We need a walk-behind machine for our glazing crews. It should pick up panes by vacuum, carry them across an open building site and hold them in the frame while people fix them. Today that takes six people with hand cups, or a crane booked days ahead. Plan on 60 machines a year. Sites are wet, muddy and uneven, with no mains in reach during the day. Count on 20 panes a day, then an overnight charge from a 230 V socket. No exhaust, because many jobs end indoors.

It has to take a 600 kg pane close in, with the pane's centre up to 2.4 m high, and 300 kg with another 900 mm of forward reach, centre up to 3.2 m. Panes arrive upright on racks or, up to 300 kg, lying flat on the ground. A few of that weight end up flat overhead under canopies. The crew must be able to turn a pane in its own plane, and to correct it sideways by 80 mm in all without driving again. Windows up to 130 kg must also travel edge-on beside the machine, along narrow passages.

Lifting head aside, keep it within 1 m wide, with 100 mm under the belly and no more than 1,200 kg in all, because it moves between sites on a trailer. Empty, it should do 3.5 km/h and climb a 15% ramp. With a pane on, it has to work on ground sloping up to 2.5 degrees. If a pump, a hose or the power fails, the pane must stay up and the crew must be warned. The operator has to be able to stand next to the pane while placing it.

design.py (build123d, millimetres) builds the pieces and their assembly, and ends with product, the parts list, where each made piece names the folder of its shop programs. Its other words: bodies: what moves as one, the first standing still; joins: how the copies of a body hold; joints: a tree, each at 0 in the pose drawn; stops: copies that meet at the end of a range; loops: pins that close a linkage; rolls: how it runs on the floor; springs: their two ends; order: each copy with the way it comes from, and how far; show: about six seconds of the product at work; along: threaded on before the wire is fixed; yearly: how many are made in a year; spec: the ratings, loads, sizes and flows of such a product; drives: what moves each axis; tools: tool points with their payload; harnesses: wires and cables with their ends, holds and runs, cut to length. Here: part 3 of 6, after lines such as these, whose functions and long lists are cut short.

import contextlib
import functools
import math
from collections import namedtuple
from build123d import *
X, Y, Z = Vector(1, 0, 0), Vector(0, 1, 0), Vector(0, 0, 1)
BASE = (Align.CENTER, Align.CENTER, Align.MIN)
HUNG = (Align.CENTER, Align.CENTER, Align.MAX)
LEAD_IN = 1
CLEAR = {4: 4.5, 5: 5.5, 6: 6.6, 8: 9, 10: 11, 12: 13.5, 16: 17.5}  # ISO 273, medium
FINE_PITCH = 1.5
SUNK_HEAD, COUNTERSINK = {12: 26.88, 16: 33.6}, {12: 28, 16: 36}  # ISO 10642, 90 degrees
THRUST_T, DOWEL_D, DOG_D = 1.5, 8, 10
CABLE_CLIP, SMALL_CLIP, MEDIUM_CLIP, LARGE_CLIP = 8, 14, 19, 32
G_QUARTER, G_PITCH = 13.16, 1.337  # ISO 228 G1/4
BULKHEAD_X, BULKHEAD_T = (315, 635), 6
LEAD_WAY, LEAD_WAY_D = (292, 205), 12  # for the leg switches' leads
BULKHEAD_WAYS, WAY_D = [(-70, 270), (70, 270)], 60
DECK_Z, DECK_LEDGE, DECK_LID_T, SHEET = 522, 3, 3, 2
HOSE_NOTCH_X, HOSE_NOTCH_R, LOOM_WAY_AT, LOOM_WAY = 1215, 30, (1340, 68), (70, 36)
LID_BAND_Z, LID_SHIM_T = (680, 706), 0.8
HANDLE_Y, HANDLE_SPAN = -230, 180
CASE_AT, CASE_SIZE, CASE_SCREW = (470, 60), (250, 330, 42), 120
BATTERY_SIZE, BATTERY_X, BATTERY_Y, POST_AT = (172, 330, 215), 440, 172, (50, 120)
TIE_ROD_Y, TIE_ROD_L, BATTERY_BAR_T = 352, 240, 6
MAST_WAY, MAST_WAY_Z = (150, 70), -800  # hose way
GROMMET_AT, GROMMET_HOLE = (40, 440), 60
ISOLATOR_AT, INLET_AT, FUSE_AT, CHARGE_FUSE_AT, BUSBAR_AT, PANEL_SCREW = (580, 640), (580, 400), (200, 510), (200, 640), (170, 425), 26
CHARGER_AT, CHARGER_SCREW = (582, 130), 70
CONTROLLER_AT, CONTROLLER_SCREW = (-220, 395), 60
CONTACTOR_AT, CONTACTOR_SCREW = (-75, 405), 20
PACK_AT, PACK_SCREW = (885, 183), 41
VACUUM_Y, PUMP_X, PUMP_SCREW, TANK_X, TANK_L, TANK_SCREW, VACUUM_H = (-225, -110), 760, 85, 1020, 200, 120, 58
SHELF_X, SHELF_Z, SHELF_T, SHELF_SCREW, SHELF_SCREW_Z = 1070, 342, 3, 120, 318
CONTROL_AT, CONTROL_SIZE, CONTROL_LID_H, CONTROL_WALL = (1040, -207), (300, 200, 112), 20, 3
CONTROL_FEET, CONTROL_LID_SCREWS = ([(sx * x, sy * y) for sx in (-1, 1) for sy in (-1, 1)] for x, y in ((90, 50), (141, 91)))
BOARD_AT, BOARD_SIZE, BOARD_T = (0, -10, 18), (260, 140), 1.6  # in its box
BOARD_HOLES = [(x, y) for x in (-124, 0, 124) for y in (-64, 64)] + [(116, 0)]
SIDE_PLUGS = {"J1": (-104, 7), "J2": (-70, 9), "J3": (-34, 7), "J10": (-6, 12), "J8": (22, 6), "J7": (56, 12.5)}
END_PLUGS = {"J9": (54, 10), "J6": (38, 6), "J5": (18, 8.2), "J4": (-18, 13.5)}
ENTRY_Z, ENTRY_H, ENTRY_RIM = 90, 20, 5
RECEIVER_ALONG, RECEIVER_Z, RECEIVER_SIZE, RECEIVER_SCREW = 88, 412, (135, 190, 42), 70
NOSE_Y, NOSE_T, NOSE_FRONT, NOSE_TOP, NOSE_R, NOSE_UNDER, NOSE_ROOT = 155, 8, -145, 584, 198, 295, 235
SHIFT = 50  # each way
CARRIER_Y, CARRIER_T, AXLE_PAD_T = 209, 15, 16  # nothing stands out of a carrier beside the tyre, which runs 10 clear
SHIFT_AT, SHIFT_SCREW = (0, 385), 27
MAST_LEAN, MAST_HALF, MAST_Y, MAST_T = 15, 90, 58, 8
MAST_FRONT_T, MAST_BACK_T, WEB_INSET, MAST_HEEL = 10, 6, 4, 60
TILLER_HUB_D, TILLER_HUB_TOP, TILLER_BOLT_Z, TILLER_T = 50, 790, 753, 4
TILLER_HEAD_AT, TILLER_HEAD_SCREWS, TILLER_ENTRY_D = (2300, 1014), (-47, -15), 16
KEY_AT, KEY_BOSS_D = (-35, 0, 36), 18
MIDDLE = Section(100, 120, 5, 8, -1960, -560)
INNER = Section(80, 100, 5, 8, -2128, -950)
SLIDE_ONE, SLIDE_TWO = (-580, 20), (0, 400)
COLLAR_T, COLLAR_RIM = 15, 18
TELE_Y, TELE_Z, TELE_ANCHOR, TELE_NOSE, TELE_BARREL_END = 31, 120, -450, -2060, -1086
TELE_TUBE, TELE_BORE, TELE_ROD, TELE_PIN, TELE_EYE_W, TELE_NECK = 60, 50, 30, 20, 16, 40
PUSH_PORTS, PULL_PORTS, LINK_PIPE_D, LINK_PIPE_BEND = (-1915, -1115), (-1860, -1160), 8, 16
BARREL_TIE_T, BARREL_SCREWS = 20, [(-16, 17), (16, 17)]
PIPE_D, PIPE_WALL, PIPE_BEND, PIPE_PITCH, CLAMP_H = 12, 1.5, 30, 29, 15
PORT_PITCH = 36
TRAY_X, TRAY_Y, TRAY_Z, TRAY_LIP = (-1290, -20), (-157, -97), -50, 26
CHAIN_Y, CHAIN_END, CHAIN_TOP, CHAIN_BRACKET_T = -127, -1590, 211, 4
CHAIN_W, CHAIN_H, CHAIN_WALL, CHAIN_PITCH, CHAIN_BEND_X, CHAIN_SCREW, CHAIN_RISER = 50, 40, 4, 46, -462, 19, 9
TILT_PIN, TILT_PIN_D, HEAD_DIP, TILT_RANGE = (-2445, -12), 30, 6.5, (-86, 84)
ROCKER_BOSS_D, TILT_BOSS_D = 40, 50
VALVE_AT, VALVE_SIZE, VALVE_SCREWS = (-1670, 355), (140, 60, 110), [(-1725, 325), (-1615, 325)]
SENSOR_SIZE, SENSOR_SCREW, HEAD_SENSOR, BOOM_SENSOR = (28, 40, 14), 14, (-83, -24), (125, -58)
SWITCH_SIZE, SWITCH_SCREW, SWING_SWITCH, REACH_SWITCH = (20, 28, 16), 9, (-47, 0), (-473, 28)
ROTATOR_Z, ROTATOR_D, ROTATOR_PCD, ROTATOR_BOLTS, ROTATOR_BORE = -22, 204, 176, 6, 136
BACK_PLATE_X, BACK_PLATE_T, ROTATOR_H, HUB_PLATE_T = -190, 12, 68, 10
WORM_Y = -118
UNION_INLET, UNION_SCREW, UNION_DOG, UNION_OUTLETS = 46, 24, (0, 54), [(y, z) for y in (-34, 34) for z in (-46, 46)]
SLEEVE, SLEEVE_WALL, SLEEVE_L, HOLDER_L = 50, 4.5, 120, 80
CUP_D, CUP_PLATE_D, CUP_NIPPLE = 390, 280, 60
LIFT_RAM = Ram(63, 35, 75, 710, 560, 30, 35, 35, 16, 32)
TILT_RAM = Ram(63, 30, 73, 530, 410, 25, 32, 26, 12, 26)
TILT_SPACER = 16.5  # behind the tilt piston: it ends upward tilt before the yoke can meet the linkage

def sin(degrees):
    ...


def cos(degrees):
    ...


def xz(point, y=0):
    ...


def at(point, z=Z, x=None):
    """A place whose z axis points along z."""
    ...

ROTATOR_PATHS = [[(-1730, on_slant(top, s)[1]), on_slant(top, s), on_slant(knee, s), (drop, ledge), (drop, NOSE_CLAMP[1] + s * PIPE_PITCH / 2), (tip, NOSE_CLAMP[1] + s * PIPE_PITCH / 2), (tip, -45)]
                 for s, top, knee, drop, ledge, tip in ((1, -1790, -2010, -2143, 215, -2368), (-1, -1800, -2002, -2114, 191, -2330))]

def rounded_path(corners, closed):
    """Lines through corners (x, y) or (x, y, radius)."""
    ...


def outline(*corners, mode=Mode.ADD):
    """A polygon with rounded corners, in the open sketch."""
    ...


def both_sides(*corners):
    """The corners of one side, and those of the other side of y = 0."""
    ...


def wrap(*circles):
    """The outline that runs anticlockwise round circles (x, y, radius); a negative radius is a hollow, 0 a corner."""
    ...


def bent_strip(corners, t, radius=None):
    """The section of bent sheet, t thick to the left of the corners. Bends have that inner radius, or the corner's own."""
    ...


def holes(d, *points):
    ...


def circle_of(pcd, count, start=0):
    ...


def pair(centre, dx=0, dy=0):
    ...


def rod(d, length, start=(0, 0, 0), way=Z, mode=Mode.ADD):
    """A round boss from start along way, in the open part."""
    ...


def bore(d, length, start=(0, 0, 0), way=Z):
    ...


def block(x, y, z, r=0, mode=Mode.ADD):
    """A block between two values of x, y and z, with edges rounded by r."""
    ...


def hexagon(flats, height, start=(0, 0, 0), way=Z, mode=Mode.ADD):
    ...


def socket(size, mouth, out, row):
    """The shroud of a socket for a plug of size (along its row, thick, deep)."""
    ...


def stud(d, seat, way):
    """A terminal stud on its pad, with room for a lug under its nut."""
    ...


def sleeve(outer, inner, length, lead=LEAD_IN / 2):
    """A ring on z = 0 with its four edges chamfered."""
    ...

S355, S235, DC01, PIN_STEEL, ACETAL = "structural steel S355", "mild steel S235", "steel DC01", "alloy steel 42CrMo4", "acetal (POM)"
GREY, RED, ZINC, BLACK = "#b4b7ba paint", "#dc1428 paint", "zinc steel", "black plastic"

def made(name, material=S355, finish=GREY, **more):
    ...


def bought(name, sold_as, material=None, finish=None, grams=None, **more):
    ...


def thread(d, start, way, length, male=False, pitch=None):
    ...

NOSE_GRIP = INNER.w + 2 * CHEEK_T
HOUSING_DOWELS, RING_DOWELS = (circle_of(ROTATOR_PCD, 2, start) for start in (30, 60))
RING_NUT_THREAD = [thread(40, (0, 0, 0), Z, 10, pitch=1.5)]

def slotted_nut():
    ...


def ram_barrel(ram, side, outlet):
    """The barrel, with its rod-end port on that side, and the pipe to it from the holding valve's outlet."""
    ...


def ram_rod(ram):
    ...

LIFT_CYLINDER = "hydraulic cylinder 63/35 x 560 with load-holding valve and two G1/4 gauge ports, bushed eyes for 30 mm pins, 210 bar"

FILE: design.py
@bought("Lift rod", LIFT_CYLINDER, "steel, hard chromed", "chrome", 6100)
def make_lift_rod():
    return ram_rod(LIFT_RAM)


TILT_CYLINDER = "hydraulic cylinder 63/30 x 410 with load-holding valve, 16.5 mm spacer behind the piston, rod-end port turned aside, bushed cross tube for a 30 mm pin and rod eye for a 25 mm pin, 210 bar"
TILT_PORTS = [(x, -20, 56) for x in (60, 95)]
TILT_OUTLET, TILT_PORT_TURN = (105, 12, 48), 55  # the rod-end port stands so far round from the top, clear of the yoke's middle bar at full tilt


@bought("Tilt barrel", TILT_CYLINDER, "steel", GREY, 6550)
def make_tilt_barrel():
    with BuildPart() as barrel:
        add(ram_barrel(TILT_RAM, Vector(0, sin(TILT_PORT_TURN), cos(TILT_PORT_TURN)), TILT_OUTLET))
        rod(50, TILT_SPACER, (TILT_RAM.neck + TILT_RAM.base, 0, 0), X)  # spacer; the oil passes round it
        block((45, 110), (-20, 20), (32, 68), 2)  # load-holding valve
        rod(TILT_BOSS_D, INNER.w - 1, (0, 0.5 - INNER.w / 2, 0), Y)  # the cross tube fills the nose from cheek to cheek
        bore(TILT_PIN_D + 0.05, INNER.w, (0, -INNER.w / 2, 0), Y)
    return barrel.part


@bought("Tilt rod", TILT_CYLINDER, "steel, hard chromed", "chrome", 3400)
def make_tilt_rod():
    return ram_rod(TILT_RAM)


# The two telescope cylinders lie head to tail; x = 0 is the shoulder behind the neck.
# Their sequence valves open at 120 bar: the first stage runs right out before the second starts, and comes in last.
TELE_L, TELE_PISTON, TELE_NECK_L, TELE_SEAM = TELE_BARREL_END - MIDDLE.front, 40, COLLAR_T + 12, 58
FIRST_PISTON, SECOND_PISTON = 40 - SLIDE_ONE[0], 100 + SLIDE_TWO[1]
FIRST_CYLINDER = "hydraulic cylinder 50/30 x 600, base stud M40 x 1.5, with load-holding valve and a sequence valve on its rod side, 210 bar"
SECOND_CYLINDER = "hydraulic cylinder 50/30 x 400, neck M40 x 1.5, fed through the rod, with load-holding valve and a sequence valve on its piston side, 210 bar"
BARREL_THREADS = [thread(TELE_NECK, (-COLLAR_T + 1, 0, 0), -X, 13, True, FINE_PITCH)] + [thread(6, (TELE_L, *p), -X, 18) for p in BARREL_SCREWS]
TELE_PORTS = [(-44, 15, z) for z in (-11, 11)]


def telescope_barrel(room, stroke, push, pull):
    push, pull, r = push - MIDDLE.front, pull - MIDDLE.front, TELE_TUBE / 2
    inward = 1 if push < pull else -1
    with BuildPart() as barrel:
        rod(TELE_TUBE, TELE_L, way=X)
        chamfer(barrel.edges().filter_by(GeomType.CIRCLE), 2)
        rod(TELE_TUBE + 1.6, 8, (TELE_SEAM, 0, 0), X)  # the end's weld
        rod(TELE_NECK, TELE_NECK_L, way=-X)
        block(sorted((push - inward * 18, push + inward * 62)), (-18, 18), (r - 4, r + 14), 2)  # load-holding and sequence valves
        for y in (-9, 9):
            hexagon(13, 18, (push + inward * 61, y, r + 7), X * inward)
        for x, seat in ((push, r + 12), (pull, r - 3)):
            hexagon(17, 15, (x, 0, seat))  # cutting-ring port
            bore(LINK_PIPE_D, 30, (x, 0, r))
        bore(TELE_BORE, stroke + TELE_PISTON, (room, 0, 0), X)
        for point in BARREL_SCREWS:
            bore(6, 18, (TELE_L, *point), -X)
    return barrel.part


def telescope_rod(piston, eye):
    way = X if eye > piston else -X
    with BuildPart() as ram:
        rod(TELE_BORE - 0.1, TELE_PISTON, (piston, 0, 0), X)
        rod(TELE_ROD, abs(eye - piston) - 44, (piston, 0, 0), way)
        block(sorted((eye, eye - way.X * 44)), (-TELE_EYE_W / 2, TELE_EYE_W / 2), (-12.5, 12.5))
        rod(42, TELE_EYE_W, (eye, -TELE_EYE_W / 2, 0), Y)
        bore(TELE_PIN + 0.05, TELE_EYE_W, (eye, -TELE_EYE_W / 2, 0), Y)
    return ram.part

@bought("First stage barrel", FIRST_CYLINDER, "steel", GREY, 7400, threads=BARREL_THREADS)
def make_first_stage_barrel():
    with BuildPart() as barrel:
        add(telescope_barrel(FIRST_PISTON + SLIDE_ONE[0], SLIDE_ONE[1] - SLIDE_ONE[0], PUSH_PORTS[0], PULL_PORTS[1]))
        bore(TELE_ROD + 0.1, TELE_L, (FIRST_PISTON, 0, 0), X)
    return barrel.part


@bought("First stage rod", FIRST_CYLINDER, "steel, hard chromed", "chrome", 5200)
def make_first_stage_rod():
    return telescope_rod(FIRST_PISTON, TELE_ANCHOR - MIDDLE.front)


@bought("Second stage barrel", SECOND_CYLINDER, "steel", GREY, 7400, threads=BARREL_THREADS)
def make_second_stage_barrel():
    with BuildPart() as barrel:
        add(telescope_barrel(SECOND_PISTON - SLIDE_TWO[1], SLIDE_TWO[1], PUSH_PORTS[1], PULL_PORTS[0]))
        bore(TELE_ROD + 0.1, TELE_L, (SECOND_PISTON, 0, 0), -X)
    return barrel.part


@bought("Second stage rod", SECOND_CYLINDER, "steel, hard chromed", "chrome", 3400)
def make_second_stage_rod():
    with BuildPart() as ram:
        add(telescope_rod(SECOND_PISTON, TELE_NOSE - MIDDLE.front))
        block((-56, -32), (-16, 15), (-22, 22), 2)  # port block
    return ram.part


@bought("First stage nut", FIRST_CYLINDER, "steel", ZINC, 90, threads=RING_NUT_THREAD)
def make_first_stage_nut():
    return slotted_nut()


@bought("Second stage nut", SECOND_CYLINDER, "steel", ZINC, 90, threads=RING_NUT_THREAD)
def make_second_stage_nut():
    return slotted_nut()


SHIFT_CYLINDER = "hydraulic cylinder 32/20 x 100, front flange, 210 bar"
SHIFT_ROD_OUT = CARRIER_Y - NOSE_Y + NOSE_T
SHIFT_PORTS = [(0, y, 32) for y in (-40, -150)]


@bought("Shift barrel", SHIFT_CYLINDER, "steel", "black paint", 1500)
def make_shift_barrel():
    with BuildPart() as barrel:
        block((-36, 36), (-12, 0), (-36, 36))
        rod(42, 170, way=-Y)
        for port in SHIFT_PORTS:
            hexagon(17, 16, port, -Z)
        bore(32, 2 * SHIFT + 24, (0, -30, 0), -Y)
        bore(20.1, 30, way=-Y)
        for point in pair((0, 0), SHIFT_SCREW, SHIFT_SCREW) + pair((0, 0), SHIFT_SCREW, -SHIFT_SCREW):
            bore(CLEAR[8], 12, xz(point), -Y)
    return barrel.part


@bought("Shift rod", SHIFT_CYLINDER, "steel, hard chromed", "chrome", 480, threads=[thread(12, (0, SHIFT_ROD_OUT, 0), -Y, 20)])
def make_shift_rod():
    with BuildPart() as ram:
        rod(20, SHIFT_ROD_OUT + 30 + SHIFT, (0, SHIFT_ROD_OUT, 0), -Y)
        rod(31.9, 24, (0, -30 - SHIFT, 0), -Y)
        bore(12, 20, (0, SHIFT_ROD_OUT, 0), -Y)
    return ram.part


PACK_PORTS = {"P": ((52, -45, 238), X), "T": ((52, -5, 238), X), "D": ((52, -45, 200), X), "lift A": ((52, 10, 200), X), "lift B": ((52, 48, 200), X),
              "shift A": ((-18, -77, 115), -Y), "shift B": ((18, -77, 115), -Y)}
PACK_STUDS, PACK_SOCKET = [(-185, y, 192) for y in (-18, 18)], (0, -80, 220)


@bought("Power pack", "hydraulic power pack 24 V 1.5 kW 83 A, 3 l/min, 210 bar, 6 l tank, with start relay, bypass compensator, a 4/3 proportional valve 24 V 0.8 A (lift) and a 4/3 solenoid valve with throttle and lock valves (side shift)", "aluminium", "dark grey paint", 19000,
        threads=[thread(10, (0, s * PACK_SCREW, 0), Z, 18) for s in (-1, 1)])
def make_power_pack():
    with BuildPart() as pack:
        rod(172, 270, (40, 0, 95), X)  # tank
        fillet(pack.edges().filter_by(GeomType.CIRCLE).sort_by(Axis.X)[-1], 25)
        rod(36, 30, (250, 0, 170))  # filler and breather
        block((-40, 40), (-65, 65), (0, 255), 3)  # pump and valve manifold
        rod(114, 180, (-40, 0, 95), -X)  # motor
        block((-210, -160), (-32, 32), (140, 186), 3)  # start relay
        for seat in PACK_STUDS:
            stud(8, seat, Z)
        with Locations((0, 0, 255)), GridLocations(40, 70, 2, 2):
            Cylinder(18, 50, align=BASE)  # valve coils
        for point, out in PACK_PORTS.values():
            hexagon(19, 13, point, -out)
        socket((20, 16, 14), PACK_SOCKET, -Y, X)
        for s in (-1, 1):
            bore(10, 18, (0, s * PACK_SCREW, 0))
    return pack.part


VALVE_Y = -NOSE_GRIP / 2
VALVE_TOP = VALVE_AT[1] + VALVE_SIZE[2] / 2
VALVE_INLETS = {name: (VALVE_AT[0] - 58 + k * PORT_PITCH, VALVE_Y - 42, VALVE_TOP - VALVE_SIZE[2] - 12) for k, name in enumerate("PTD")}
VALVE_OUTLETS = {name: (VALVE_AT[0] - 54 + k * PORT_PITCH, VALVE_Y - 4, VALVE_TOP + 14) for k, name in enumerate(("tele A", "tele B", "tilt A", "tilt B"))}
VALVE_SOCKET = (VALVE_AT[0] - VALVE_SIZE[0] / 2 - 15, VALVE_Y - 44, VALVE_AT[1] + 30)
VALVE_INPUTS = [(VALVE_AT[0] - VALVE_SIZE[0] / 2 - 8, VALVE_Y - 12, VALVE_AT[1] + z) for z in (44, 22)]


@bought("Head valve block", "hydraulic valve block, three 4/3 proportional solenoid valves 24 V 0.8 A, 210 bar, wired to one plug with two M8 sensor inputs", "aluminium", "aluminium", 3900)
def make_head_valve_block():
    (x, z), (length, deep, high) = VALVE_AT, VALVE_SIZE
    with BuildPart() as valves:
        block((x - length / 2, x + length / 2), (VALVE_Y - deep, VALVE_Y), (z - high / 2, z + high / 2), 2)
        with Locations(at((x, VALVE_Y - deep, z + 16), -Y)), GridLocations(36, 36, 3, 2):
            Cylinder(15, 32, align=BASE)  # coils
            Cylinder(7, 40, align=BASE)
        for point in VALVE_INLETS.values():
            hexagon(19, 13, point)
        for point in VALVE_OUTLETS.values():
            hexagon(17, 13, point, -Y)  # swivel elbows
            rod(12, 30, point, -Y)
            hexagon(17, 23, (point[0], point[1] - 30, VALVE_TOP))
        for path in ROTATOR_PATHS:
            hexagon(19, 19, (x - length / 2 + 1, VALVE_Y - CLAMP_H, path[0][1]), -X)
            bore(PIPE_D, 30, xz(path[0], VALVE_Y - CLAMP_H), -X)
        socket((33.5, 16, 14), VALVE_SOCKET, -X, Z)
        for mouth in VALVE_INPUTS:
            rod(15, 9, mouth, X)
            bore(11.4, 7, mouth, X)
            rod(1, 7, mouth, X)  # pin
        for point in VALVE_SCREWS:
            bore(CLEAR[8], deep, xz(point, VALVE_Y), -Y)
    return valves.part


UNION_L = 40


@bought("Pipe union", "cutting-ring union 12L, ISO 8434-1", "steel", ZINC, 70)
def make_pipe_union():
    with BuildPart() as union:
        rod(17, UNION_L)
        hexagon(22, 15, (0, 0, -14))
        hexagon(19, 7, (0, 0, 7))
        hexagon(22, 14, (0, 0, 20))
        bore(PIPE_D, 14, way=-Z)
        bore(5, UNION_L)
    return union.part


DRAIN_VALVE, BLEED_LEVER = "in-line check valve 12L with test point and bleed lever", (Vector(40, 17, 14), Vector(154, 17, 24))


@bought("Drain valve", DRAIN_VALVE, "steel", ZINC, 450)
def make_drain_valve():
    with BuildPart() as valve:
        block((0, 56), (-14, 14), (-22, 22), 2)
        hexagon(22, 15, way=-X)
        hexagon(22, 24, (56, 0, 0), X)
        rod(26, 12, (28, -14, 0), -Y)
        root, tip = BLEED_LEVER
        rod(14, 10, root - Y * 5, Y)
        rod(5, (tip - root).length, root, tip - root)
        bore(PIPE_D, 15, way=-X)
        bore(5, 80, way=X)
    return valve.part


@bought("Bleed knob", DRAIN_VALVE, "PA6", BLACK, 6)
def make_bleed_knob():
    with BuildPart() as knob:
        with Locations((0, 0, 9)):
            Sphere(10)
        split(bisect_by=Plane.XY)
    return knob.part


def clamp_half(pipes):
    with BuildPart() as half:
        with BuildSketch(Plane.XZ):
            outline(*[(y, z) for z, y in both_sides((0.2, pipes * PIPE_PITCH / 2), (CLAMP_H, pipes * PIPE_PITCH / 2))])
            with GridLocations(PIPE_PITCH, 0, pipes, 1):
                Circle(PIPE_D / 2, mode=Mode.SUBTRACT)
        extrude(amount=15, both=True)
        with GridLocations(PIPE_PITCH, 0, pipes - 1, 1):
            Cylinder(CLEAR[6] / 2, CLAMP_H, align=BASE, mode=Mode.SUBTRACT)
    return half.part


@bought("Triple clamp half", "pipe clamp half for three 12 mm pipes", "PP", "grey plastic", 22)
def make_triple_clamp_half():
    return clamp_half(3)


@bought("Twin clamp half", "twin pipe clamp half 12 mm, DIN 3015-3", "PP", "grey plastic", 15)
def make_twin_clamp_half():
    return clamp_half(2)


# Bought: rotator and vacuum

SLEW_DRIVE = "enclosed worm slewing drive 62:1, self-locking, 6 kN m tilting, two dowels in each face, with orbit motor 20 cm3"
SLEW_SPLIT = 46
SLEW_PORTS = [(x, WORM_Y - 48, 150) for x in (-42, -10)]


@bought("Slewing housing", SLEW_DRIVE, "cast iron", "#4a4f5e paint", 10500, threads=[thread(10, (0, *p), -X, 22) for p in circle_of(ROTATOR_PCD, ROTATOR_BOLTS)])
def make_slewing_housing():
    with BuildPart() as housing:
        rod(ROTATOR_D, SLEW_SPLIT, way=-X)
        rod(50, 170, (-26, WORM_Y, -75))  # worm
        block((-51, -1), (WORM_Y - 32, WORM_Y + 32), (95, 107))
        rod(58, 95, (-26, WORM_Y, 107))  # orbit motor
        block((-52, 0), (WORM_Y - 62, WORM_Y), (162, 195), 3)
        for port in SLEW_PORTS:
            hexagon(17, 13, port)
        bore(ROTATOR_BORE, SLEW_SPLIT, way=-X)
        bore(156.1, SLEW_SPLIT - 10, (-10, 0, 0), -X)
        bore(164.1, 10.2, (-27.9, 0, 0), -X)  # ball race
        bore(ROTATOR_D + 2, 10, (-SLEW_SPLIT, 0, 0), -X)
        for point in circle_of(ROTATOR_PCD, ROTATOR_BOLTS):
            bore(10, 22, (0, *point), -X)
        for point in HOUSING_DOWELS:
            rod(DOWEL_D - 0.02, DOWEL_D, (0, *point), X)
    return housing.part


@bought("Slewing ring", SLEW_DRIVE, "steel", "#4a4f5e paint", 4200, threads=[thread(10, (0, *p), X, 21) for p in circle_of(ROTATOR_PCD, ROTATOR_BOLTS, 30)])
def make_slewing_ring():
    with BuildPart() as ring:
        rod(ROTATOR_D - 2, ROTATOR_H - SLEW_SPLIT - 0.5, way=X)
        rod(156, ROTATOR_H - 11, way=X)
        rod(164, 10, (ROTATOR_H - 38, 0, 0), X)
        bore(ROTATOR_BORE, ROTATOR_H, way=X)
        for point in circle_of(ROTATOR_PCD, ROTATOR_BOLTS, 30):
            bore(10, 22, (0, *point), X)
        for point in RING_DOWELS:
            rod(DOWEL_D - 0.02, DOWEL_D, (0, *point), -X)
    return ring.part


ROTARY_UNION = "two-channel vacuum rotary union, two inlets and four outlets M10 x 1, with a centring flange and a drive dog"
ELBOW_TIP = (34, 0, 21)


@bought("Rotary union stator", ROTARY_UNION, "aluminium", "aluminium", 520,
        threads=[thread(8, (0, s * UNION_SCREW, 0), -X, 12) for s in (-1, 1)] + [thread(10, (0, s * UNION_INLET, 0), -X, 10, pitch=1) for s in (-1, 1)])
def make_rotary_union_stator():
    with BuildPart() as stator:
        rod(ROTATOR_BORE - 0.1, 8, way=-X)  # centres in the slewing housing
        rod(116, 18, way=-X)
        rod(50, 55, way=-X)
        rod(60, 8, (-40, 0, 0), -X)
        for s in (-1, 1):
            bore(10, 10, (0, s * UNION_INLET, 0), -X)
            bore(8, 12, (0, s * UNION_SCREW, 0), -X)
    return stator.part


@bought("Rotary union rotor", ROTARY_UNION, "aluminium", "aluminium", 700, threads=[thread(10, (0, *p), X, 10, pitch=1) for p in UNION_OUTLETS])
def make_rotary_union_rotor():
    with BuildPart() as rotor:
        rod(130, 12, way=X)
        rod(80, ROTATOR_H - 19, way=X)
        rod(DOG_D, HUB_PLATE_T, (0, *UNION_DOG), -X)
        for point in UNION_OUTLETS:
            bore(10, 10, (0, *point), X)
        bore(50.1, ROTATOR_H, (12, 0, 0), X)
        bore(60.1, 8.2, (ROTATOR_H - 48.1, 0, 0), X)
    return rotor.part


@bought("Hose elbow", "long swivel elbow M10 x 1 with quick coupling for 8 mm hose", "brass", "nickel", 38, threads=[thread(10, (0, 0, 0), -Z, 8, True, 1)])
def make_hose_elbow():
    with BuildPart() as elbow:
        rod(10, 8, way=-Z)
        rod(12, ELBOW_TIP[2])
        hexagon(14, 14, (0, 0, ELBOW_TIP[2] - 7))
        rod(13, ELBOW_TIP[0], ELBOW_TIP, -X)
        bore(5, ELBOW_TIP[2] + 11, (0, 0, -8))
        bore(4.5, ELBOW_TIP[0], ELBOW_TIP, -X)
    return elbow.part


COUPLER_PORTS = [(x, 24, 11) for x in (-16, 16)]


@bought("Twin coupling", "twin quick coupling block for two 8 mm vacuum hoses", "aluminium", "aluminium", 75)
def make_twin_coupling():
    with BuildPart() as coupling:
        block((-26, 26), (-12, 12), (0, 22), 2)
        for point in COUPLER_PORTS:
            hexagon(14, 2 * point[1], point, -Y)
            bore(5, 2 * point[1], point, -Y)
        bore(CLEAR[6], 22)
    return coupling.part


CUP = "vacuum suction plate 390 mm, aluminium with EPDM seal, M16, 300 kg upright at 60% vacuum"


@bought("Cup plate", CUP, "aluminium", "#a9adb3 paint", 2300, threads=[thread(16, (0, 0, -4), -Z, 19)])
def make_cup_plate():
    with BuildPart() as plate:
        with BuildSketch(Plane.XZ):
            outline((0, 0), (24, 0), (27, -18, 4), (CUP_PLATE_D / 2, -24, 3), (CUP_PLATE_D / 2, -34), (0, -34))
        revolve(axis=Axis.Z)
        bore(16, 23, way=-Z)
        bore(17, 4, way=-Z)
        hexagon(14, 22, (CUP_NIPPLE, 0, 0), -Z)
        bore(5, 34, (CUP_NIPPLE, 0, 0), -Z)
    return plate.part


@bought("Cup seal", CUP, "rubber EPDM", "#2b2d33 rubber", 1100)
def make_cup_seal():
    """Its channel is stretched over the plate's rim."""
    r = CUP_PLATE_D / 2
    with BuildPart() as seal:
        with BuildSketch(Plane.XZ):
            outline((r, -24), (r - 8, -23.5), (r - 8, -20, 2), (r + 12, -20, 8), (CUP_D / 2, -52), (CUP_D / 2 - 2, -55), (r + 8, -40, 6), (r - 4, -46), (r - 20, -46), (r - 20, -34), (r, -34))
        revolve(axis=Axis.Z)
    return seal.part


PUMP_PORT, PUMP_SOCKET = (76, 0, VACUUM_H), (-35, 0, 92)


@bought("Vacuum pump", "diaphragm vacuum pump 24 V 2 A, 25 l/min, with filter and check valve", "aluminium", "black paint", 1700)
def make_vacuum_pump():
    with BuildPart() as pump:
        block((-PUMP_SCREW - 10, PUMP_SCREW + 10), (-30, 30), (0, 4))
        block((10, 62), (-38, 38), (3, 105), 6)
        rod(68, 85, (-70, 0, 44), X)
        hexagon(14, 15, PUMP_PORT, -X)
        socket((11, 16, 14), PUMP_SOCKET, Z, X)
        for x in (-PUMP_SCREW, PUMP_SCREW):
            bore(CLEAR[6], 4, (x, 0, 0))
    return pump.part


TANK_PORT = (-TANK_L / 2 - 14, 0, VACUUM_H)


@bought("Vacuum tank", "vacuum reservoir 1.4 l with feet, G1/4", "steel", "black paint", 1200, threads=[thread(G_QUARTER, (TANK_L / 2 + 10, 0, VACUUM_H), -X, 11, pitch=G_PITCH)])
def make_vacuum_tank():
    with BuildPart() as tank:
        rod(100, TANK_L, (-TANK_L / 2, 0, VACUUM_H), X)
        fillet(tank.edges().filter_by(GeomType.CIRCLE), 25)
        block((-TANK_SCREW - 10, TANK_SCREW + 10), (-40, 40), (0, 4))
        block((-60, 60), (-15, 15), (4, 12))
        hexagon(14, 15, TANK_PORT, X)
        rod(22, 11, (TANK_L / 2 + 10, 0, VACUUM_H), -X)
        bore(G_QUARTER, 11, (TANK_L / 2 + 10, 0, VACUUM_H), -X)
        for point in pair((0, 0), TANK_SCREW, 30):
            bore(CLEAR[6], 4, (*point, 0))
    return tank.part


VACUUM_LINE, VACUUM_GAUGE, VACUUM_SOCKET = (12, 0, 44), (33, 0, 44), (56, 0, 30)


@bought("Vacuum valve", "3/2 vacuum release valve 24 V 0.3 A, holds when off, with a vacuum switch with two PNP outputs, G1/4", "aluminium", "aluminium", 350, threads=[thread(G_QUARTER, (0, 0, 0), -X, 9, True, G_PITCH)])
def make_vacuum_valve():
    with BuildPart() as valve:
        block((0, 45), (-24, 24), (-28, 32), 2)
        block((40, 68), (-18, 18), (-22, 15), 2)  # coil
        rod(G_QUARTER, 9, way=-X)
        for port in (VACUUM_LINE, VACUUM_GAUGE):
            hexagon(14, 13, port, -Z)
        socket((20, 16, 14), VACUUM_SOCKET, Z, Y)
    return valve.part


GAUGE = "back-entry vacuum gauge 50, -1 to 0 bar, G1/4 bulkhead"


@bought("Gauge case", GAUGE, "steel", "black paint", 90, threads=[thread(G_QUARTER, (0, 0, 0), -Z, 14, True, G_PITCH)])
def make_gauge_case():
    with BuildPart() as case:
        rod(49, 28)
        bore(45, 5, (0, 0, 28), -Z)
        rod(G_QUARTER, 14, way=-Z)
        rod(3, 3, (0, 0, 23))
        block((-0.8, 0.8), (-4, 18), (25, 26))  # pointer
    return case.part


@bought("Gauge dial", GAUGE, "aluminium", "white paint", 3)
def make_gauge_dial():
    with BuildPart() as dial:
        add(sleeve(45, 4, 1, 0))
        with Locations((0, 0, 1)), PolarLocations(19, 11, -45, 297):
            Box(5, 0.8, 0.6, mode=Mode.SUBTRACT)
    return dial.part


@bought("Gauge nut", "lock nut G1/4", "brass", "brass", 6, threads=[thread(G_QUARTER, (0, 0, 0), Z, 5, pitch=G_PITCH)])
def make_gauge_nut():
    return plain_nut(G_QUARTER, 17, 5)


# Bought: electrics


def tapped_back(*points):
    return [thread(6, (*p, 0), Z, 12) for p in points]


def back_holes(*points):
    for point in points:
        bore(6, 12, (*point, 0))


BATTERY_POSTS = [(POST_AT[0], s * POST_AT[1], BATTERY_SIZE[2] + 6) for s in (-1, 1)]


@bought("Battery", "AGM deep-cycle lead battery 12 V 110 Ah, M8 posts", "PP", "dark grey plastic", 32000)
def make_battery():
    with BuildPart() as battery:
        Box(*BATTERY_SIZE, align=BASE)
        fillet(battery.edges().filter_by(Axis.Z), 8)
        for seat in BATTERY_POSTS:
            stud(8, seat, Z)
    return battery.part


@made("Battery frame", S235)
def make_battery_frame():
    with BuildPart() as frame:
        with BuildSketch():
            RectangleRounded(BATTERY_SIZE[0] + 18, 2 * BATTERY_Y + BATTERY_SIZE[1] + 18, 12)
            with Locations(*pair((0, 0), dy=BATTERY_Y)):
                RectangleRounded(BATTERY_SIZE[0] + 0.8, BATTERY_SIZE[1] + 0.8, 6, mode=Mode.SUBTRACT)
        extrude(amount=BATTERY_BAR_T)
    return frame.part


@made("Battery bar", S235, ZINC)
def make_battery_bar():
    with BuildPart() as bar:
        with BuildSketch():
            RectangleRounded(36, 2 * TIE_ROD_Y + 28, 5)
            holes(CLEAR[8], *pair((0, 0), dy=TIE_ROD_Y))
        extrude(amount=BATTERY_BAR_T)
    return bar.part


FUSE_STUDS = {"in": (26, -48, 30), **{way: (-26, y, 30) for way, y in (("feed 2", -16), ("feed 1", 16), ("main", 48))}}


@bought("Fuse holder", "three-way fuse holder with bolt-down fuses, one of 150 A and two of 10 A, 58 V, M8 studs", "PA6", BLACK, 300, threads=tapped_back(*pair((0, 0), PANEL_SCREW)))
def make_fuse_holder():
    with BuildPart() as holder:
        block((-42, 42), (-64, 64), (0, 24), 3)
        with Locations((0, 16, 24)), GridLocations(0, 32, 1, 3):
            Box(26, 18, 10, align=BASE)
        for seat in FUSE_STUDS.values():
            stud(8, seat, Z)
        back_holes(*pair((0, 0), PANEL_SCREW))
    return holder.part


CHARGE_STUDS = [(x, 0, 30) for x in (-26, 26)]


@bought("Charge fuse", "fuse holder with bolt-down fuse 15 A, 58 V, M8 studs", "PA6", BLACK, 90, threads=tapped_back(*pair((0, 0), PANEL_SCREW)))
def make_charge_fuse():
    with BuildPart() as holder:
        block((-42, 42), (-16, 16), (0, 24), 3)
        block((-13, 13), (-9, 9), (24, 34))
        for seat in CHARGE_STUDS:
            stud(8, seat, Z)
        back_holes(*pair((0, 0), PANEL_SCREW))
    return holder.part


BUSBAR_STUDS = [(x, 0, 30) for x in (-45, -15, 15, 45)]


@bought("Minus busbar", "insulated busbar 250 A, four M8 studs", "PA6", BLACK, 190, threads=tapped_back(*pair((0, 0), PANEL_SCREW)))
def make_minus_busbar():
    with BuildPart() as busbar:
        block((-60, 60), (-15, 15), (0, 24), 3)
        for seat in BUSBAR_STUDS:
            stud(8, seat, Z)
        back_holes(*pair((0, 0), PANEL_SCREW))
    return busbar.part


ISOLATOR_STUDS = [(x, 0, 46) for x in (-18, 18)]


@bought("Isolator", "battery isolator switch 24 V 200 A, panel mount", "PA6", "red plastic", 260, threads=tapped_back(*pair((0, 0), PANEL_SCREW)))
def make_isolator():
    with BuildPart() as switch:
        block((-35, 35), (-35, 35), (0, 40), 4)
        rod(30, 14, way=-Z)
        block((-14, 14), (-4, 4), (-34, -13), 2)
        for seat in ISOLATOR_STUDS:
            stud(8, seat, Z)
        back_holes(*pair((0, 0), PANEL_SCREW))
    return switch.part


@bought("Charge inlet", "mains inlet 230 V 10 A with flap and fuse, IP54", "PA6", "blue plastic", 70, threads=tapped_back(*pair((0, 0), PANEL_SCREW)))
def make_charge_inlet():
    with BuildPart() as inlet:
        block((-35, 35), (-20, 20), (0, 26), 3)
        rod(31, 10, way=-Z)
        back_holes(*pair((0, 0), PANEL_SCREW))
    return inlet.part


EARTH_SEAT = (0, 0, 6)


@bought("Earth stud", "weld-on earth stud M6 with nut, masked from the coat", "steel", ZINC, 12)
def make_earth_stud():
    with BuildPart() as earth:
        stud(6, EARTH_SEAT, Z)
    return earth.part


@bought("Charger", "sealed battery charger 230 V to 24 V 12 A, class II, fused output, with an interlock contact that opens on mains", "aluminium", "black paint", 1900, threads=tapped_back(*pair((0, 0), dy=CHARGER_SCREW)))
def make_charger():
    with BuildPart() as charger:
        block((-45, 45), (-95, 95), (0, 55), 3)
        with Locations((0, 0, 55)), GridLocations(12, 0, 6, 1):
            Box(6, 190, 16, mode=Mode.SUBTRACT)
        back_holes(*pair((0, 0), dy=CHARGER_SCREW))
    return charger.part


CONTROLLER_STUDS = {"B+": (55, 35, 51), "B-": (20, 35, 51), "M1": (55, -35, 51), "M2": (20, -35, 51)}
CONTROLLER_SOCKET = (-35, 10, 55)


@bought("Traction controller", "sealed brushed traction controller 24 V, 100 A rated, 250 A for 20 s, with brake output and inhibit and creep inputs", "aluminium", "black paint", 1300, threads=tapped_back(*pair((0, 0), CONTROLLER_SCREW)))
def make_traction_controller():
    with BuildPart() as controller:
        block((-75, 75), (-55, 55), (0, 45), 4)
        for seat in CONTROLLER_STUDS.values():
            stud(8, seat, Z)
        socket((26.4, 9.6, 9), CONTROLLER_SOCKET, Z, X)
        back_holes(*pair((0, 0), CONTROLLER_SCREW))
    return controller.part


CONTACTOR_STUDS, CONTACTOR_SOCKET = [(x, 18, 76) for x in (17, -17)], (0, -20, 85)


@bought("Contactor", "sealed contactor 24 V 200 A, coil 0.4 A", "PA6", BLACK, 560, threads=tapped_back(*pair((0, 0), dy=CONTACTOR_SCREW)))
def make_contactor():
    with BuildPart() as contactor:
        block((-30, 30), (-36, 36), (0, 70), 4)
        for seat in CONTACTOR_STUDS:
            stud(8, seat, Z)
        socket((11, 16, 14), CONTACTOR_SOCKET, Z, X)
        back_holes(*pair((0, 0), dy=CONTACTOR_SCREW))
    return contactor.part


CONTROL_BOX = "polycarbonate enclosure 300 x 200 x 132, IP66, with gasketed lid, threaded inserts and two cut-outs"
CONTROL = Pos(*CONTROL_AT, SHELF_Z)
SIDE_ENTRY = at((BOARD_AT[0], CONTROL_SIZE[1] / 2, ENTRY_Z), Y, X)
END_ENTRY = at((CONTROL_SIZE[0] / 2, BOARD_AT[1], ENTRY_Z), X, Y)


def entry_window(plugs, grown=0):
    places = [place for place, _ in plugs.values()]
    outline(*both_sides(*[(x, ENTRY_H / 2 + grown, 4 + grown) for x in (min(places) - 12 - grown, max(places) + 12 + grown)]))


def control_shell(height):
    """A tray with a post in each corner."""
    with BuildPart() as shell:
        with BuildSketch():
            RectangleRounded(*CONTROL_SIZE[:2], 9)
        extrude(amount=height)
        with BuildSketch(Plane.XY.offset(CONTROL_WALL)):
            Rectangle(*[size - 2 * CONTROL_WALL for size in CONTROL_SIZE[:2]])
            holes(18, *CONTROL_LID_SCREWS)
        extrude(amount=height, mode=Mode.SUBTRACT)
    return shell.part


BOARD_POSTS = [Vector(BOARD_AT) + Vector(point) for point in BOARD_HOLES]


@bought("Control box", CONTROL_BOX, "PC", "light grey plastic", 900, threads=tapped_back(*CONTROL_FEET)
        + [thread(3, post, -Z, 8) for post in BOARD_POSTS] + [thread(4, (*p, CONTROL_SIZE[2]), -Z, 12) for p in CONTROL_LID_SCREWS])
def make_control_box():
    with BuildPart() as box:
        add(control_shell(CONTROL_SIZE[2]))
        for point in CONTROL_FEET:
            rod(12, 14, (*point, 0))
        back_holes(*CONTROL_FEET)
        for post in BOARD_POSTS:
            rod(7, post.Z, post, -Z)
            bore(3, 8, post, -Z)
        for point in CONTROL_LID_SCREWS:
            bore(4, 12, (*point, CONTROL_SIZE[2]), -Z)
        for wall, plugs in ((SIDE_ENTRY, SIDE_PLUGS), (END_ENTRY, END_PLUGS)):
            with BuildSketch(Plane(wall)):
                entry_window(plugs)
            extrude(amount=-CONTROL_WALL, mode=Mode.SUBTRACT)
    return box.part


@bought("Control box lid", CONTROL_BOX, "PC", "light grey plastic", 330)
def make_control_box_lid():
    with BuildPart() as lid:
        add(control_shell(CONTROL_LID_H))
        for point in CONTROL_LID_SCREWS:
            bore(CLEAR[4], CONTROL_LID_H, (*point, 0))
            bore(8, 4, (*point, 0))
    return lid.part


def cable_entry(plugs):
    with BuildPart() as entry:
        for grown, start, deep in ((ENTRY_RIM, 0, 6), (0, -CONTROL_WALL, CONTROL_WALL), (2, -CONTROL_WALL - 2, 2)):
            with BuildSketch(Plane.XY.offset(start)):
                entry_window(plugs, grown)
            extrude(amount=deep)
        for place, d in plugs.values():
            bore(d, 20, (place, 0, -10))
    return entry.part


@bought("Side cable entry", "split multi-cable grommet with gel seal and strain relief, six ways, IP66", "rubber", "black rubber", 55)
def make_side_cable_entry():
    return cable_entry(SIDE_PLUGS)


@bought("End cable entry", "split multi-cable grommet with gel seal and strain relief, four ways, IP66", "rubber", "black rubber", 30)
def make_end_cable_entry():
    return cable_entry(END_PLUGS)


RECEIVER_SOCKET = (0, 0, -15)


@bought("Radio receiver", "radio remote control receiver 24 V, serial output, stop relay and one function relay, IP65", "ABS", "#b4b7ba plastic", 750, threads=tapped_back(*pair((0, 0), dy=RECEIVER_SCREW)))
def make_radio_receiver():
    wide, high, deep = RECEIVER_SIZE
    with BuildPart() as receiver:
        Box(*RECEIVER_SIZE, align=BASE)
        fillet(receiver.edges().filter_by(Axis.Z), 8)
        chamfer(receiver.faces().sort_by(Axis.Z)[-1].edges(), 3)
        with BuildSketch():
            RectangleRounded(wide + 12, high + 12, 10)  # back flange
        extrude(amount=4)
        with BuildSketch(Plane.XY.offset(deep - 12)):  # the lid's seam
            Rectangle(wide, high)
            RectangleRounded(wide - 3, high - 3, 6.5, mode=Mode.SUBTRACT)
        extrude(amount=1.5, mode=Mode.SUBTRACT)
        with Locations(*pair((0, 0), dy=high / 2)), Locations((0, 0, deep - 13)):
            Box(16, 8, 18)  # the lid's catches
        socket((24.5, 16, 14), RECEIVER_SOCKET, -Z, X)
        back_holes(*pair((0, 0), dy=RECEIVER_SCREW))
    return receiver.part


STOP_BUTTON = "emergency stop button 22 mm, 40 mm head, twist release, 1 NC 10 A"


@bought("Stop button", STOP_BUTTON, "PA6", "red plastic", 30, threads=[thread(22, (0, 0, 0), -Z, 13, True, 1.5)])
def make_stop_button():
    with BuildPart() as button:
        rod(40, 19, (0, 0, 20))
        fillet(button.edges().filter_by(GeomType.CIRCLE).sort_by(Axis.Z)[-1], 8)
        rod(29.5, 20)
        rod(22, 13, way=-Z)
    return button.part


@bought("Stop contacts", "contact block 1 NC with fixing ring M22 x 1.5", "PA6", "grey plastic", 30, threads=[thread(22, (0, 0, 0), Z, 11, pitch=1.5)])
def make_stop_contacts():
    with BuildPart() as contacts:
        rod(29, 12)
        block((-15, 15), (-10, 10), (12, 42), 1)
        bore(22, 11)
    return contacts.part


@bought("Sounder", "piezo warning sounder with LED flasher 24 V 0.03 A, works from 6 to 30 V, on a stem, M10", "ABS", BLACK, 220, threads=[thread(10, (0, 0, 0), -Z, 9.5, True)])
def make_sounder():
    with BuildPart() as sounder:
        rod(46, 62, (0, 0, 110))
        fillet(sounder.edges().filter_by(GeomType.CIRCLE), 8)
        rod(14, 110)
        block((-12, 12), (-12, 12), (0, 24), 2)
        rod(10, 9.5, way=-Z)
    return sounder.part


SWITCH_LEAD = (0, SWITCH_SIZE[1] / 2, SWITCH_SIZE[2] / 2)


@bought("Proximity switch", "inductive proximity switch 24 V, block 20 x 28 x 16, PNP, normally open, 5 mm, IP67, with cable", "PBT", BLACK, 30)
def make_proximity_switch():
    with BuildPart() as switch:
        Box(*SWITCH_SIZE, align=BASE)
        fillet(switch.edges().filter_by(Axis.Z), 2)
        for point in pair((0, 0), dy=SWITCH_SCREW):
            bore(CLEAR[4], SWITCH_SIZE[2], (*point, 0))
    return switch.part


SENSOR_LEAD = (0, SENSOR_SIZE[1] / 2, SENSOR_SIZE[2] / 2)


def inclinometer():
    with BuildPart() as sensor:
        Box(*SENSOR_SIZE, align=BASE)
        fillet(sensor.edges().filter_by(Axis.Z), 4)
        for point in pair((0, 0), dy=SENSOR_SCREW):
            bore(CLEAR[4], SENSOR_SIZE[2], (*point, 0))
    return sensor.part


@bought("Angle sensor", "inclination sensor 24 V, one axis, 360 degrees, two-wire 4 to 20 mA, IP67, with cable", "PBT", BLACK, 45)
def make_angle_sensor():
    return inclinometer()


@bought("Level sensor", "inclination sensor 24 V, two axes, 15 degrees each way, two outputs 4 to 20 mA, IP67, with cable", "PBT", BLACK, 45)
def make_level_sensor():
    return inclinometer()


TILLER_HEAD = "tiller head 24 V with butterfly throttle, key switch and belly button"
THROTTLE_X, TILLER_SOCKET = 185, (-75, 0, 0)


@bought("Tiller head", TILLER_HEAD, "PA6-GF30", BLACK, 1500, threads=[thread(8, (x, s * TILLER_HUB_D / 2, 0), Y * -s, 15) for x in TILLER_HEAD_SCREWS for s in (-1, 1)])
def make_tiller_head():
    with BuildPart() as head:
        with BuildSketch(Plane.XZ):
            outline((3, 32), (26, -32), (120, -48, 150), (235, -34, 10), (235, 56, 10), (80, 58, 150))
        extrude(amount=48, both=True)
        fillet(head.edges().filter_by(Plane.XZ), 8)
        for s in (-1, 1):  # grips
            with BuildSketch(Plane(origin=(60, s * 30, 10), z_dir=(30, s * 130, 0))):
                Circle(15)
            sweep(path=Pos(0, 0, 10) * rounded_path([(60, s * 30), (90, s * 160, 25), (150, s * 160, 25), (140, s * 30)], False))
        block((-65, 30), (-TILLER_HUB_D / 2, TILLER_HUB_D / 2), (-24, 24))
        with BuildSketch(Plane.XY.offset(KEY_AT[2])):  # key switch
            SlotCenterToCenter(-2 * KEY_AT[0], KEY_BOSS_D)
        extrude(amount=-14)
        socket((13.8, 9.6, 9), TILLER_SOCKET, -X, Y)
        for x in TILLER_HEAD_SCREWS:
            for s in (-1, 1):
                bore(8, 15, (x, s * TILLER_HUB_D / 2, 0), Y * -s)
    return head.part


@bought("Tiller key", TILLER_HEAD, "brass", "chrome", 15)
def make_tiller_key():
    with BuildPart() as key:
        with BuildSketch(Plane.YZ):
            Rectangle(9, 26, align=(Align.CENTER, Align.MIN))
            with Locations((0, 36)):
                RectangleRounded(22, 26, 8)
            holes(5, (0, 43))
        extrude(amount=1.5, both=True)
    return key.part


@bought("Throttle wing", TILLER_HEAD, "PA6", "orange plastic", 40)
def make_throttle_wing():
    with BuildPart() as wing:
        with BuildSketch(Plane.XZ):
            wrap((16, -34, 8), (44, 0, -22), (16, 34, 8), (0, 0, 17))
        extrude(amount=20, both=True)
    return wing.part


@bought("Belly button", TILLER_HEAD, "PA6", "#b0203c plastic", 70)
def make_belly_button():
    with BuildPart() as button:
        block((235, 270), (-46, 46), (-22, 54), 10)
    return button.part


@bought("Manual case", "weatherproof document case A4", "PP", "#22282a plastic", 600, threads=tapped_back(*pair((0, 0), dy=CASE_SCREW)))
def make_manual_case():
    with BuildPart() as case:
        Box(*CASE_SIZE, align=BASE)
        fillet(case.edges().filter_by(Axis.Z), 12)
        with Locations((0, 0, CASE_SIZE[2])):
            Box(CASE_SIZE[0] - 40, CASE_SIZE[1] - 40, 6, mode=Mode.SUBTRACT)
        back_holes(*pair((0, 0), dy=CASE_SCREW))
    return case.part


@bought("Lid shim", "self-adhesive polyamide washer 7 x 20 x 0.8", "PA6", BLACK, 0.3)
def make_lid_shim():  # with the coats it fills the lid's play at a screw
    return sleeve(20, 7, LID_SHIM_T, 0)


@bought("Lid handle", "bridge handle 180, M6", "aluminium", "aluminium", 130, threads=tapped_back(*pair((0, 0), HANDLE_SPAN / 2)))
def make_lid_handle():
    half = HANDLE_SPAN / 2 + 6
    with BuildPart() as handle:
        with BuildSketch(Plane.XZ):
            bent_strip([(-half, 0), (-half, 36), (half, 36), (half, 0)], -12, 6)
        extrude(amount=10, both=True)
        back_holes(*pair((0, 0), HANDLE_SPAN / 2))
    return handle.part


# Bought: cable fittings


def grommet(hole, wall, web=5):
    with BuildPart() as ring:
        rod(hole + 8, wall + 6, (0, 0, -3))
        bore(hole + 8, wall)
        rod(hole, wall)
        bore(hole - 2 * web, wall + 6, (0, 0, -3))
    return ring.part


@bought("Box grommet", "rubber grommet for a 60 mm hole, 2 mm panel", "rubber", "black rubber", 18)
def make_box_grommet():
    return grommet(GROMMET_HOLE, SHEET)


@bought("Bulkhead grommet", "rubber grommet for a 60 mm hole, 6 mm panel", "rubber", "black rubber", 24)
def make_bulkhead_grommet():
    return grommet(WAY_D, BULKHEAD_T)


@bought("Lead grommet", "push-in grommet with a tapered nose, gripping a 4.3 mm cable, for a 12 mm hole, 6 mm panel", "rubber", "black rubber", 2)
def make_lead_grommet():
    grip, seat = 2.2, LEAD_WAY_D / 2
    with BuildPart() as ring:
        with BuildSketch(Plane.XZ):
            outline((grip, -5), (seat - 2, -5), (seat + 0.7, 0), (seat, 0), (seat, BULKHEAD_T), (seat + 3, BULKHEAD_T), (seat + 3, BULKHEAD_T + 3), (grip, BULKHEAD_T + 3))
        revolve(axis=Axis.Z)
    return ring.part

def slot_edging(plane, slot, wall):
    with BuildPart() as edging:
        for grown, lip, mode in ((10, 2, Mode.ADD), (10, 0, Mode.SUBTRACT), (0, 0, Mode.ADD), (-4, 2, Mode.SUBTRACT)):
            with BuildSketch(plane.offset(-lip)):
                SlotOverall(*[size + grown for size in slot], rotation=90)
            extrude(amount=wall + 2 * lip, mode=mode)
    return edging.part


@bought("Mast grommet", "rubber edge protection for a 150 x 70 slot", "rubber", "black rubber", 25)
def make_mast_grommet():
    return slot_edging(Plane.YZ, MAST_WAY, MAST_FRONT_T)


@bought("Lid grommet", "rubber edge protection for a 36 mm notch", "rubber", "black rubber", 4)
def make_lid_grommet():
    with BuildPart() as edging:
        add(slot_edging(Plane.XY, LOOM_WAY, DECK_LID_T))
        split(bisect_by=Plane.ZX.offset(MAST_Y + 2 - LOOM_WAY_AT[1]))
    return edging.part


@bought("Notch edging", "rubber edge protection for 3 mm sheet, cut to length", "rubber", "black rubber", 12)
def make_notch_edging():
    with BuildPart() as edging:
        for grown, lip, mode in ((6, 2, Mode.ADD), (6, 0, Mode.SUBTRACT), (0, 0, Mode.ADD), (-2, 2, Mode.SUBTRACT)):
            with BuildSketch(Plane.XY.offset(-lip)):
                outline(*both_sides((90, MAST_Y + 2 + grown), (-grown, MAST_Y + 2 + grown, HOSE_NOTCH_R + grown)))
            extrude(amount=DECK_LID_T + 2 * lip, mode=mode)
    return edging.part


@bought("Tiller grommet", "gripping grommet for a 6 mm cable, 16 mm hole, 2 mm panel", "rubber", "black rubber", 3)
def make_tiller_grommet():
    return grommet(TILLER_ENTRY_D, SHEET)


CLIP_BAND = 3


def clip_reach(d):
    return d / 2 + 10


def p_clip(d):
    """The bundle runs along y above x = 0; the screw is at +x."""
    with BuildPart() as clip:
        rod(d + 2 * CLIP_BAND, 15, (0, -7.5, d / 2 + CLIP_BAND), Y)
        block((0, clip_reach(d) + 8), (-7.5, 7.5), (0, 2))
        bore(d, 15, (0, -7.5, d / 2 + CLIP_BAND), Y)
        bore(6.4, 2, (clip_reach(d), 0, 0))
    return clip.part


@bought("Large clip", f"cushioned hose clip {LARGE_CLIP} mm, DIN 3016, M6", "steel", ZINC, 21)
def make_large_clip():
    return p_clip(LARGE_CLIP)


@bought("Medium clip", f"cushioned hose clip {MEDIUM_CLIP} mm, DIN 3016, M6", "steel", ZINC, 16)
def make_medium_clip():
    return p_clip(MEDIUM_CLIP)


@bought("Small clip", f"cushioned hose clip {SMALL_CLIP} mm, DIN 3016, M6", "steel", ZINC, 13)
def make_small_clip():
    return p_clip(SMALL_CLIP)


@bought("Cable clip", f"cushioned cable clip {CABLE_CLIP} mm, DIN 3016, M6", "steel", ZINC, 8)
def make_cable_clip():
    return p_clip(CABLE_CLIP)


ENERGY_CHAIN = "enclosed energy chain 32 x 42 inside, 50 links of 46, snap-open lids, with end brackets and strain relief"
CHAIN_SCREWS = pair((0, 0), dy=CHAIN_SCREW)
CHAIN_FOOT = TRAY_Z + SHEET + CHAIN_H / 2
CHAIN_R = (CHAIN_TOP - CHAIN_FOOT) / 2
CHAIN_PATH = rounded_path([(TRAY_X[0] + 24, CHAIN_FOOT), (CHAIN_BEND_X + CHAIN_R, CHAIN_FOOT, CHAIN_R), (CHAIN_BEND_X + CHAIN_R, CHAIN_TOP, CHAIN_R),
                           (CHAIN_END + 12, CHAIN_TOP)], False)  # upper run without its camber


def chain_end(riser):
    with BuildPart() as bracket:
        block((-12, 12), (-CHAIN_W / 2, CHAIN_W / 2), (0, riser + CHAIN_H))
        bore(28, 24, (-12, 0, riser + CHAIN_H / 2), X)
        back_holes(*CHAIN_SCREWS)
    return bracket.part


@bought("Fixed chain end", ENERGY_CHAIN, "PA6", BLACK, 50, threads=tapped_back(*CHAIN_SCREWS))
def make_fixed_chain_end():
    return chain_end(0)


@bought("Moving chain end", ENERGY_CHAIN, "PA6", BLACK, 60, threads=tapped_back(*CHAIN_SCREWS))
def make_moving_chain_end():
    return chain_end(CHAIN_RISER)


@bought("Energy chain", ENERGY_CHAIN, "PA6", BLACK, 1900)
def make_energy_chain():
    links = round(CHAIN_PATH.length / CHAIN_PITCH)
    seams = [(CHAIN_PATH @ (k / links), Z.cross(CHAIN_PATH % (k / links))) for k in range(1, links)]
    with BuildPart() as chain:
        for rim, mode in ((0, Mode.ADD), (CHAIN_WALL, Mode.SUBTRACT)):
            with BuildSketch(Plane.XZ):
                trace(CHAIN_PATH.edges(), CHAIN_H - 2 * rim)
                if not rim:
                    holes(4, *[pivot + across * s * CHAIN_H / 2 for pivot, across in seams for s in (-1, 1)])
            extrude(amount=CHAIN_W / 2 - rim, both=True, mode=mode)
        with BuildSketch(Plane.XZ.offset(CHAIN_W / 2), Plane.XZ.offset(1 - CHAIN_W / 2)):
            with Locations(*[pivot for pivot, across in seams]):
                Circle(6)
        extrude(amount=-1, mode=Mode.SUBTRACT)
    return chain.part


def eye_nut(d, collar, ring, wire):
    with BuildPart() as nut:
        Cone(collar / 2, 0.4 * collar, 1.2 * d, align=BASE)
        with Locations((0, 0, 2.4 * d)):
            Torus((ring - wire) / 2, wire / 2, rotation=(90, 0, 0))
        bore(d, 1.3 * d)
    return nut.part


@bought("Pull ring", "eye nut M10, DIN 582", "steel", ZINC, 90, threads=[thread(10, (0, 0, 0), Z, 12)])
def make_pull_ring():
    return eye_nut(10, 25, 44, 9)


@bought("Lashing eye", "eye nut M12, DIN 582", "steel", ZINC, 160, threads=[thread(12, (0, 0, 0), Z, 14.4)])
def make_lashing_eye():
    return eye_nut(12, 30, 54, 11)


def star_knob(d, neck, thread_d, stud_l):
    with BuildPart() as knob:
        with BuildSketch(Plane.XY.offset(neck)):
            Circle(d / 2)
            holes(0.28 * d, *circle_of(1.1 * d, 7))
        extrude(amount=neck)
        rod(thread_d + 6, neck)
        rod(thread_d, stud_l, way=-Z)
    return knob.part


CLIP_HOLE_AT = SLEEVE + 1.6


@bought("Clevis pin", "clevis pin 10 mm with head and cross hole, usable length 50", "steel", ZINC, 44)
def make_clevis_pin():
    with BuildPart() as pin:
        rod(9.94, SLEEVE + 6, way=-Z)
        chamfer(pin.edges().filter_by(GeomType.CIRCLE).sort_by(Axis.Z)[0], LEAD_IN)
        rod(18, 4)
        bore(3.2, 10, (-5, 0, -CLIP_HOLE_AT), X)
    return pin.part


@bought("Spring clip", "R-clip 2.5 mm for pins of 9 to 11, DIN 11024", "spring steel", ZINC, 4)
def make_spring_clip():
    with BuildPart() as cotter:
        with BuildSketch(Plane.YZ.offset(-13)):
            Circle(1.25)
        sweep(path=rounded_path([(-13, 0), (32, 0, 6), (32, 13, 6), (18, 13, 6), (7, 3.5, 3), (0, 6.9, 3), (-7, 3.5, 3), (-13, 6.5)], False))
    return cotter.part


KNOB_STUD = 16


@bought("Star knob", "star knob 32, M8x16 stud, DIN 6336", "PA6", BLACK, 20, threads=[thread(8, (0, 0, 0), -Z, KNOB_STUD, True)])
def make_star_knob():
    return star_knob(32, 10, 8, KNOB_STUD)


@bought("Lid knob", "star knob 25, M6x10 stud, DIN 6336", "PA6", BLACK, 10, threads=[thread(6, (0, 0, 0), -Z, 10, True)])
def make_lid_knob():
    return star_knob(25, 8, 6, 10)


FOOT_STEM = 205


@bought("Screw foot", "levelling foot 70, M16 x 200, 15 kN", "steel", ZINC, 620, threads=[thread(16, (0, 0, 22), Z, FOOT_STEM - 22, True)])
def make_screw_foot():
    with BuildPart() as foot:
        with BuildSketch(Plane.XZ):
            outline((0, 0), (35, 0), (35, 6, 2), (14, 12), (12, 22), (8, 22), (8, FOOT_STEM), (0, FOOT_STEM))
        revolve(axis=Axis.Z)
    return foot.part


@bought("Foot handle", "T-handle 70, M16 blind bush", "PA6", "dark grey plastic", 70, threads=[thread(16, (0, 0, 0), -Z, 18)])
def make_foot_handle():
    with BuildPart() as handle:
        block((-35, 35), (-11, 11), (0, 20), 7)
        rod(26, 26, (0, 0, -18))
        bore(16, 18, way=-Z)
    return handle.part


def hex_bolt(d, length):
    flats, high = {6: (10, 4), 8: (13, 5.3), 10: (16, 6.4), 12: (18, 7.5), 16: (24, 10)}[d]
    with BuildPart() as bolt:
        hexagon(flats, high)
        rod(d, length, way=-Z)
    return bolt.part


def cap_screw(d, length):
    head, key = {4: (7, 3), 6: (10, 5), 8: (13, 6), 10: (16, 8)}[d]
    with BuildPart() as screw:
        rod(head, d)
        hexagon(key, 0.55 * d, (0, 0, d), -Z, Mode.SUBTRACT)
        rod(d, length, way=-Z)
    return screw.part


def sunk_screw(d, length):
    with BuildPart() as screw:
        Cone(d / 2, SUNK_HEAD[d] / 2, (SUNK_HEAD[d] - d) / 2, align=HUNG)
        rod(d, length, way=-Z)
        hexagon({12: 8, 16: 10}[d], 0.35 * d, way=-Z, mode=Mode.SUBTRACT)
    return screw.part


def plain_nut(d, flats, high, collar=0):
    with BuildPart() as nut:
        hexagon(flats, high)
        rod(0.94 * flats, high + collar)
        bore(d, high + collar)
    return nut.part


@bought("Button screw M6x12", "ISO7380 M6x12")
def make_button_screw_m6x12():
    with BuildPart() as screw:
        with BuildSketch(Plane.XZ):
            outline((0, -12), (3, -12), (3, 0), (5.25, 0), (5.25, 3.3, 2.8), (0, 3.3))
        revolve(axis=Axis.Z)
        hexagon(4, 2, (0, 0, 3.3), -Z, Mode.SUBTRACT)
    return screw.part


@bought("Board screw", "ISO7045 M3x6")
def make_board_screw():
    with BuildPart() as screw:
        rod(5.6, 2.4)
        fillet(screw.edges().filter_by(GeomType.CIRCLE).sort_by(Axis.Z)[-1], 1.2)
        rod(3, 6, way=-Z)
    return screw.part


@bought("Clinch nut", "CLINCH M6")
def make_clinch_nut():
    with BuildPart() as nut:
        rod(11, 4)
        rod(8.75, 0.9, way=-Z)
        bore(6, 5, (0, 0, -1))
    return nut.part


@bought("Tie rod", "ROD M8x240")
def make_tie_rod():
    with BuildPart() as tie:
        rod(8, TIE_ROD_L, way=-Z)
    return tie.part


@bought("Weld nut M8", "hexagon weld nut DIN 929 M8", "mild steel S235", ZINC, 6, threads=[thread(8, (0, 0, 0), Z, 6.5)])
def make_weld_nut_m8():
    return plain_nut(8, 14, 6.5)


WASHER_M6_T, AXLE_WASHER_T = 1.6, 6


@bought("Washer M6", "ISO7093 M6")
def make_washer_m6():
    return sleeve(18, 6.4, WASHER_M6_T, 0)


@bought("Axle washer", "hardened thick washer 17 x 32 x 6", "steel", ZINC, 27)
def make_axle_washer():
    return sleeve(32, 17, AXLE_WASHER_T, 0)


@bought("Washer M16", "ISO7089 M16")
def make_washer_m16():
    return sleeve(30, 17, 3, 0)


@bought("Large washer M10", "large washer ISO 7093 M10 x 30", "steel", ZINC, 12)
def make_large_washer_m10():
    return sleeve(30, 10.5, 2.5, 0)


@bought("Large washer M12", "large washer DIN 440 M12 x 44", "steel", ZINC, 43)
def make_large_washer_m12():
    return sleeve(44, 13.5, 4, 0)


@bought("Bolt M6x20", "ISO4017 M6x20")
def make_bolt_m6x20():
    return hex_bolt(6, 20)


@bought("Bolt M8x14", "ISO4017 M8x14")
def make_bolt_m8x14():
    return hex_bolt(8, 14)


@bought("Bolt M10x20", "ISO4017 M10x20")
def make_bolt_m10x20():
    return hex_bolt(10, 20)


@bought("Bolt M10x65", "ISO4017 M10x65")
def make_bolt_m10x65():
    return hex_bolt(10, 65)


@bought("Bolt M10x70", "ISO4017 M10x70")
def make_bolt_m10x70():
    return hex_bolt(10, 70)


@bought("Bolt M12x20", "ISO4017 M12x20")
def make_bolt_m12x20():
    return hex_bolt(12, 20)


@bought("Bolt M12x25", "ISO4017 M12x25")
def make_bolt_m12x25():
    return hex_bolt(12, 25)


@bought("Bolt M12x30", "ISO4017 M12x30")
def make_bolt_m12x30():
    return hex_bolt(12, 30)


@bought("Sunk screw M12x30", "ISO10642 M12x30")
def make_sunk_screw_m12x30():
    return sunk_screw(12, 30)


@bought("Sunk screw M16x40", "countersunk socket screw ISO 10642 M16 x 40, 10.9", "steel", ZINC, 76, threads=[thread(16, (0, 0, -9), -Z, 31, True)])
def make_sunk_screw_m16x40():
    return sunk_screw(16, 40)


@bought("Cap screw M4x20", "ISO4762 M4x20")
def make_cap_screw_m4x20():
    return cap_screw(4, 20)


@bought("Cap screw M4x25", "ISO4762 M4x25")
def make_cap_screw_m4x25():
    return cap_screw(4, 25)


@bought("Cap screw M4x45", "ISO4762 M4x45")
def make_cap_screw_m4x45():
    return cap_screw(4, 45)


@bought("Cap screw M6x8", "ISO4762 M6x8")
def make_cap_screw_m6x8():
    return cap_screw(6, 8)


@bought("Cap screw M6x30", "ISO4762 M6x30")
def make_cap_screw_m6x30():
    return cap_screw(6, 30)


@bought("Cap screw M6x35", "ISO4762 M6x35")
def make_cap_screw_m6x35():
    return cap_screw(6, 35)


@bought("Cap screw M8x20", "ISO4762 M8x20")
def make_cap_screw_m8x20():
    return cap_screw(8, 20)


@bought("Cap screw M8x70", "ISO4762 M8x70")
def make_cap_screw_m8x70():
    return cap_screw(8, 70)


@bought("Cap screw M10x30", "ISO4762 M10x30")
def make_cap_screw_m10x30():
    return cap_screw(10, 30)


@bought("Lock nut M8", "ISO7040 M8")
def make_lock_nut_m8():
    return plain_nut(8, 13, 6.8, 2.4)


@bought("Lock nut M10", "ISO7040 M10")
def make_lock_nut_m10():
    return plain_nut(10, 16, 8.4, 3)
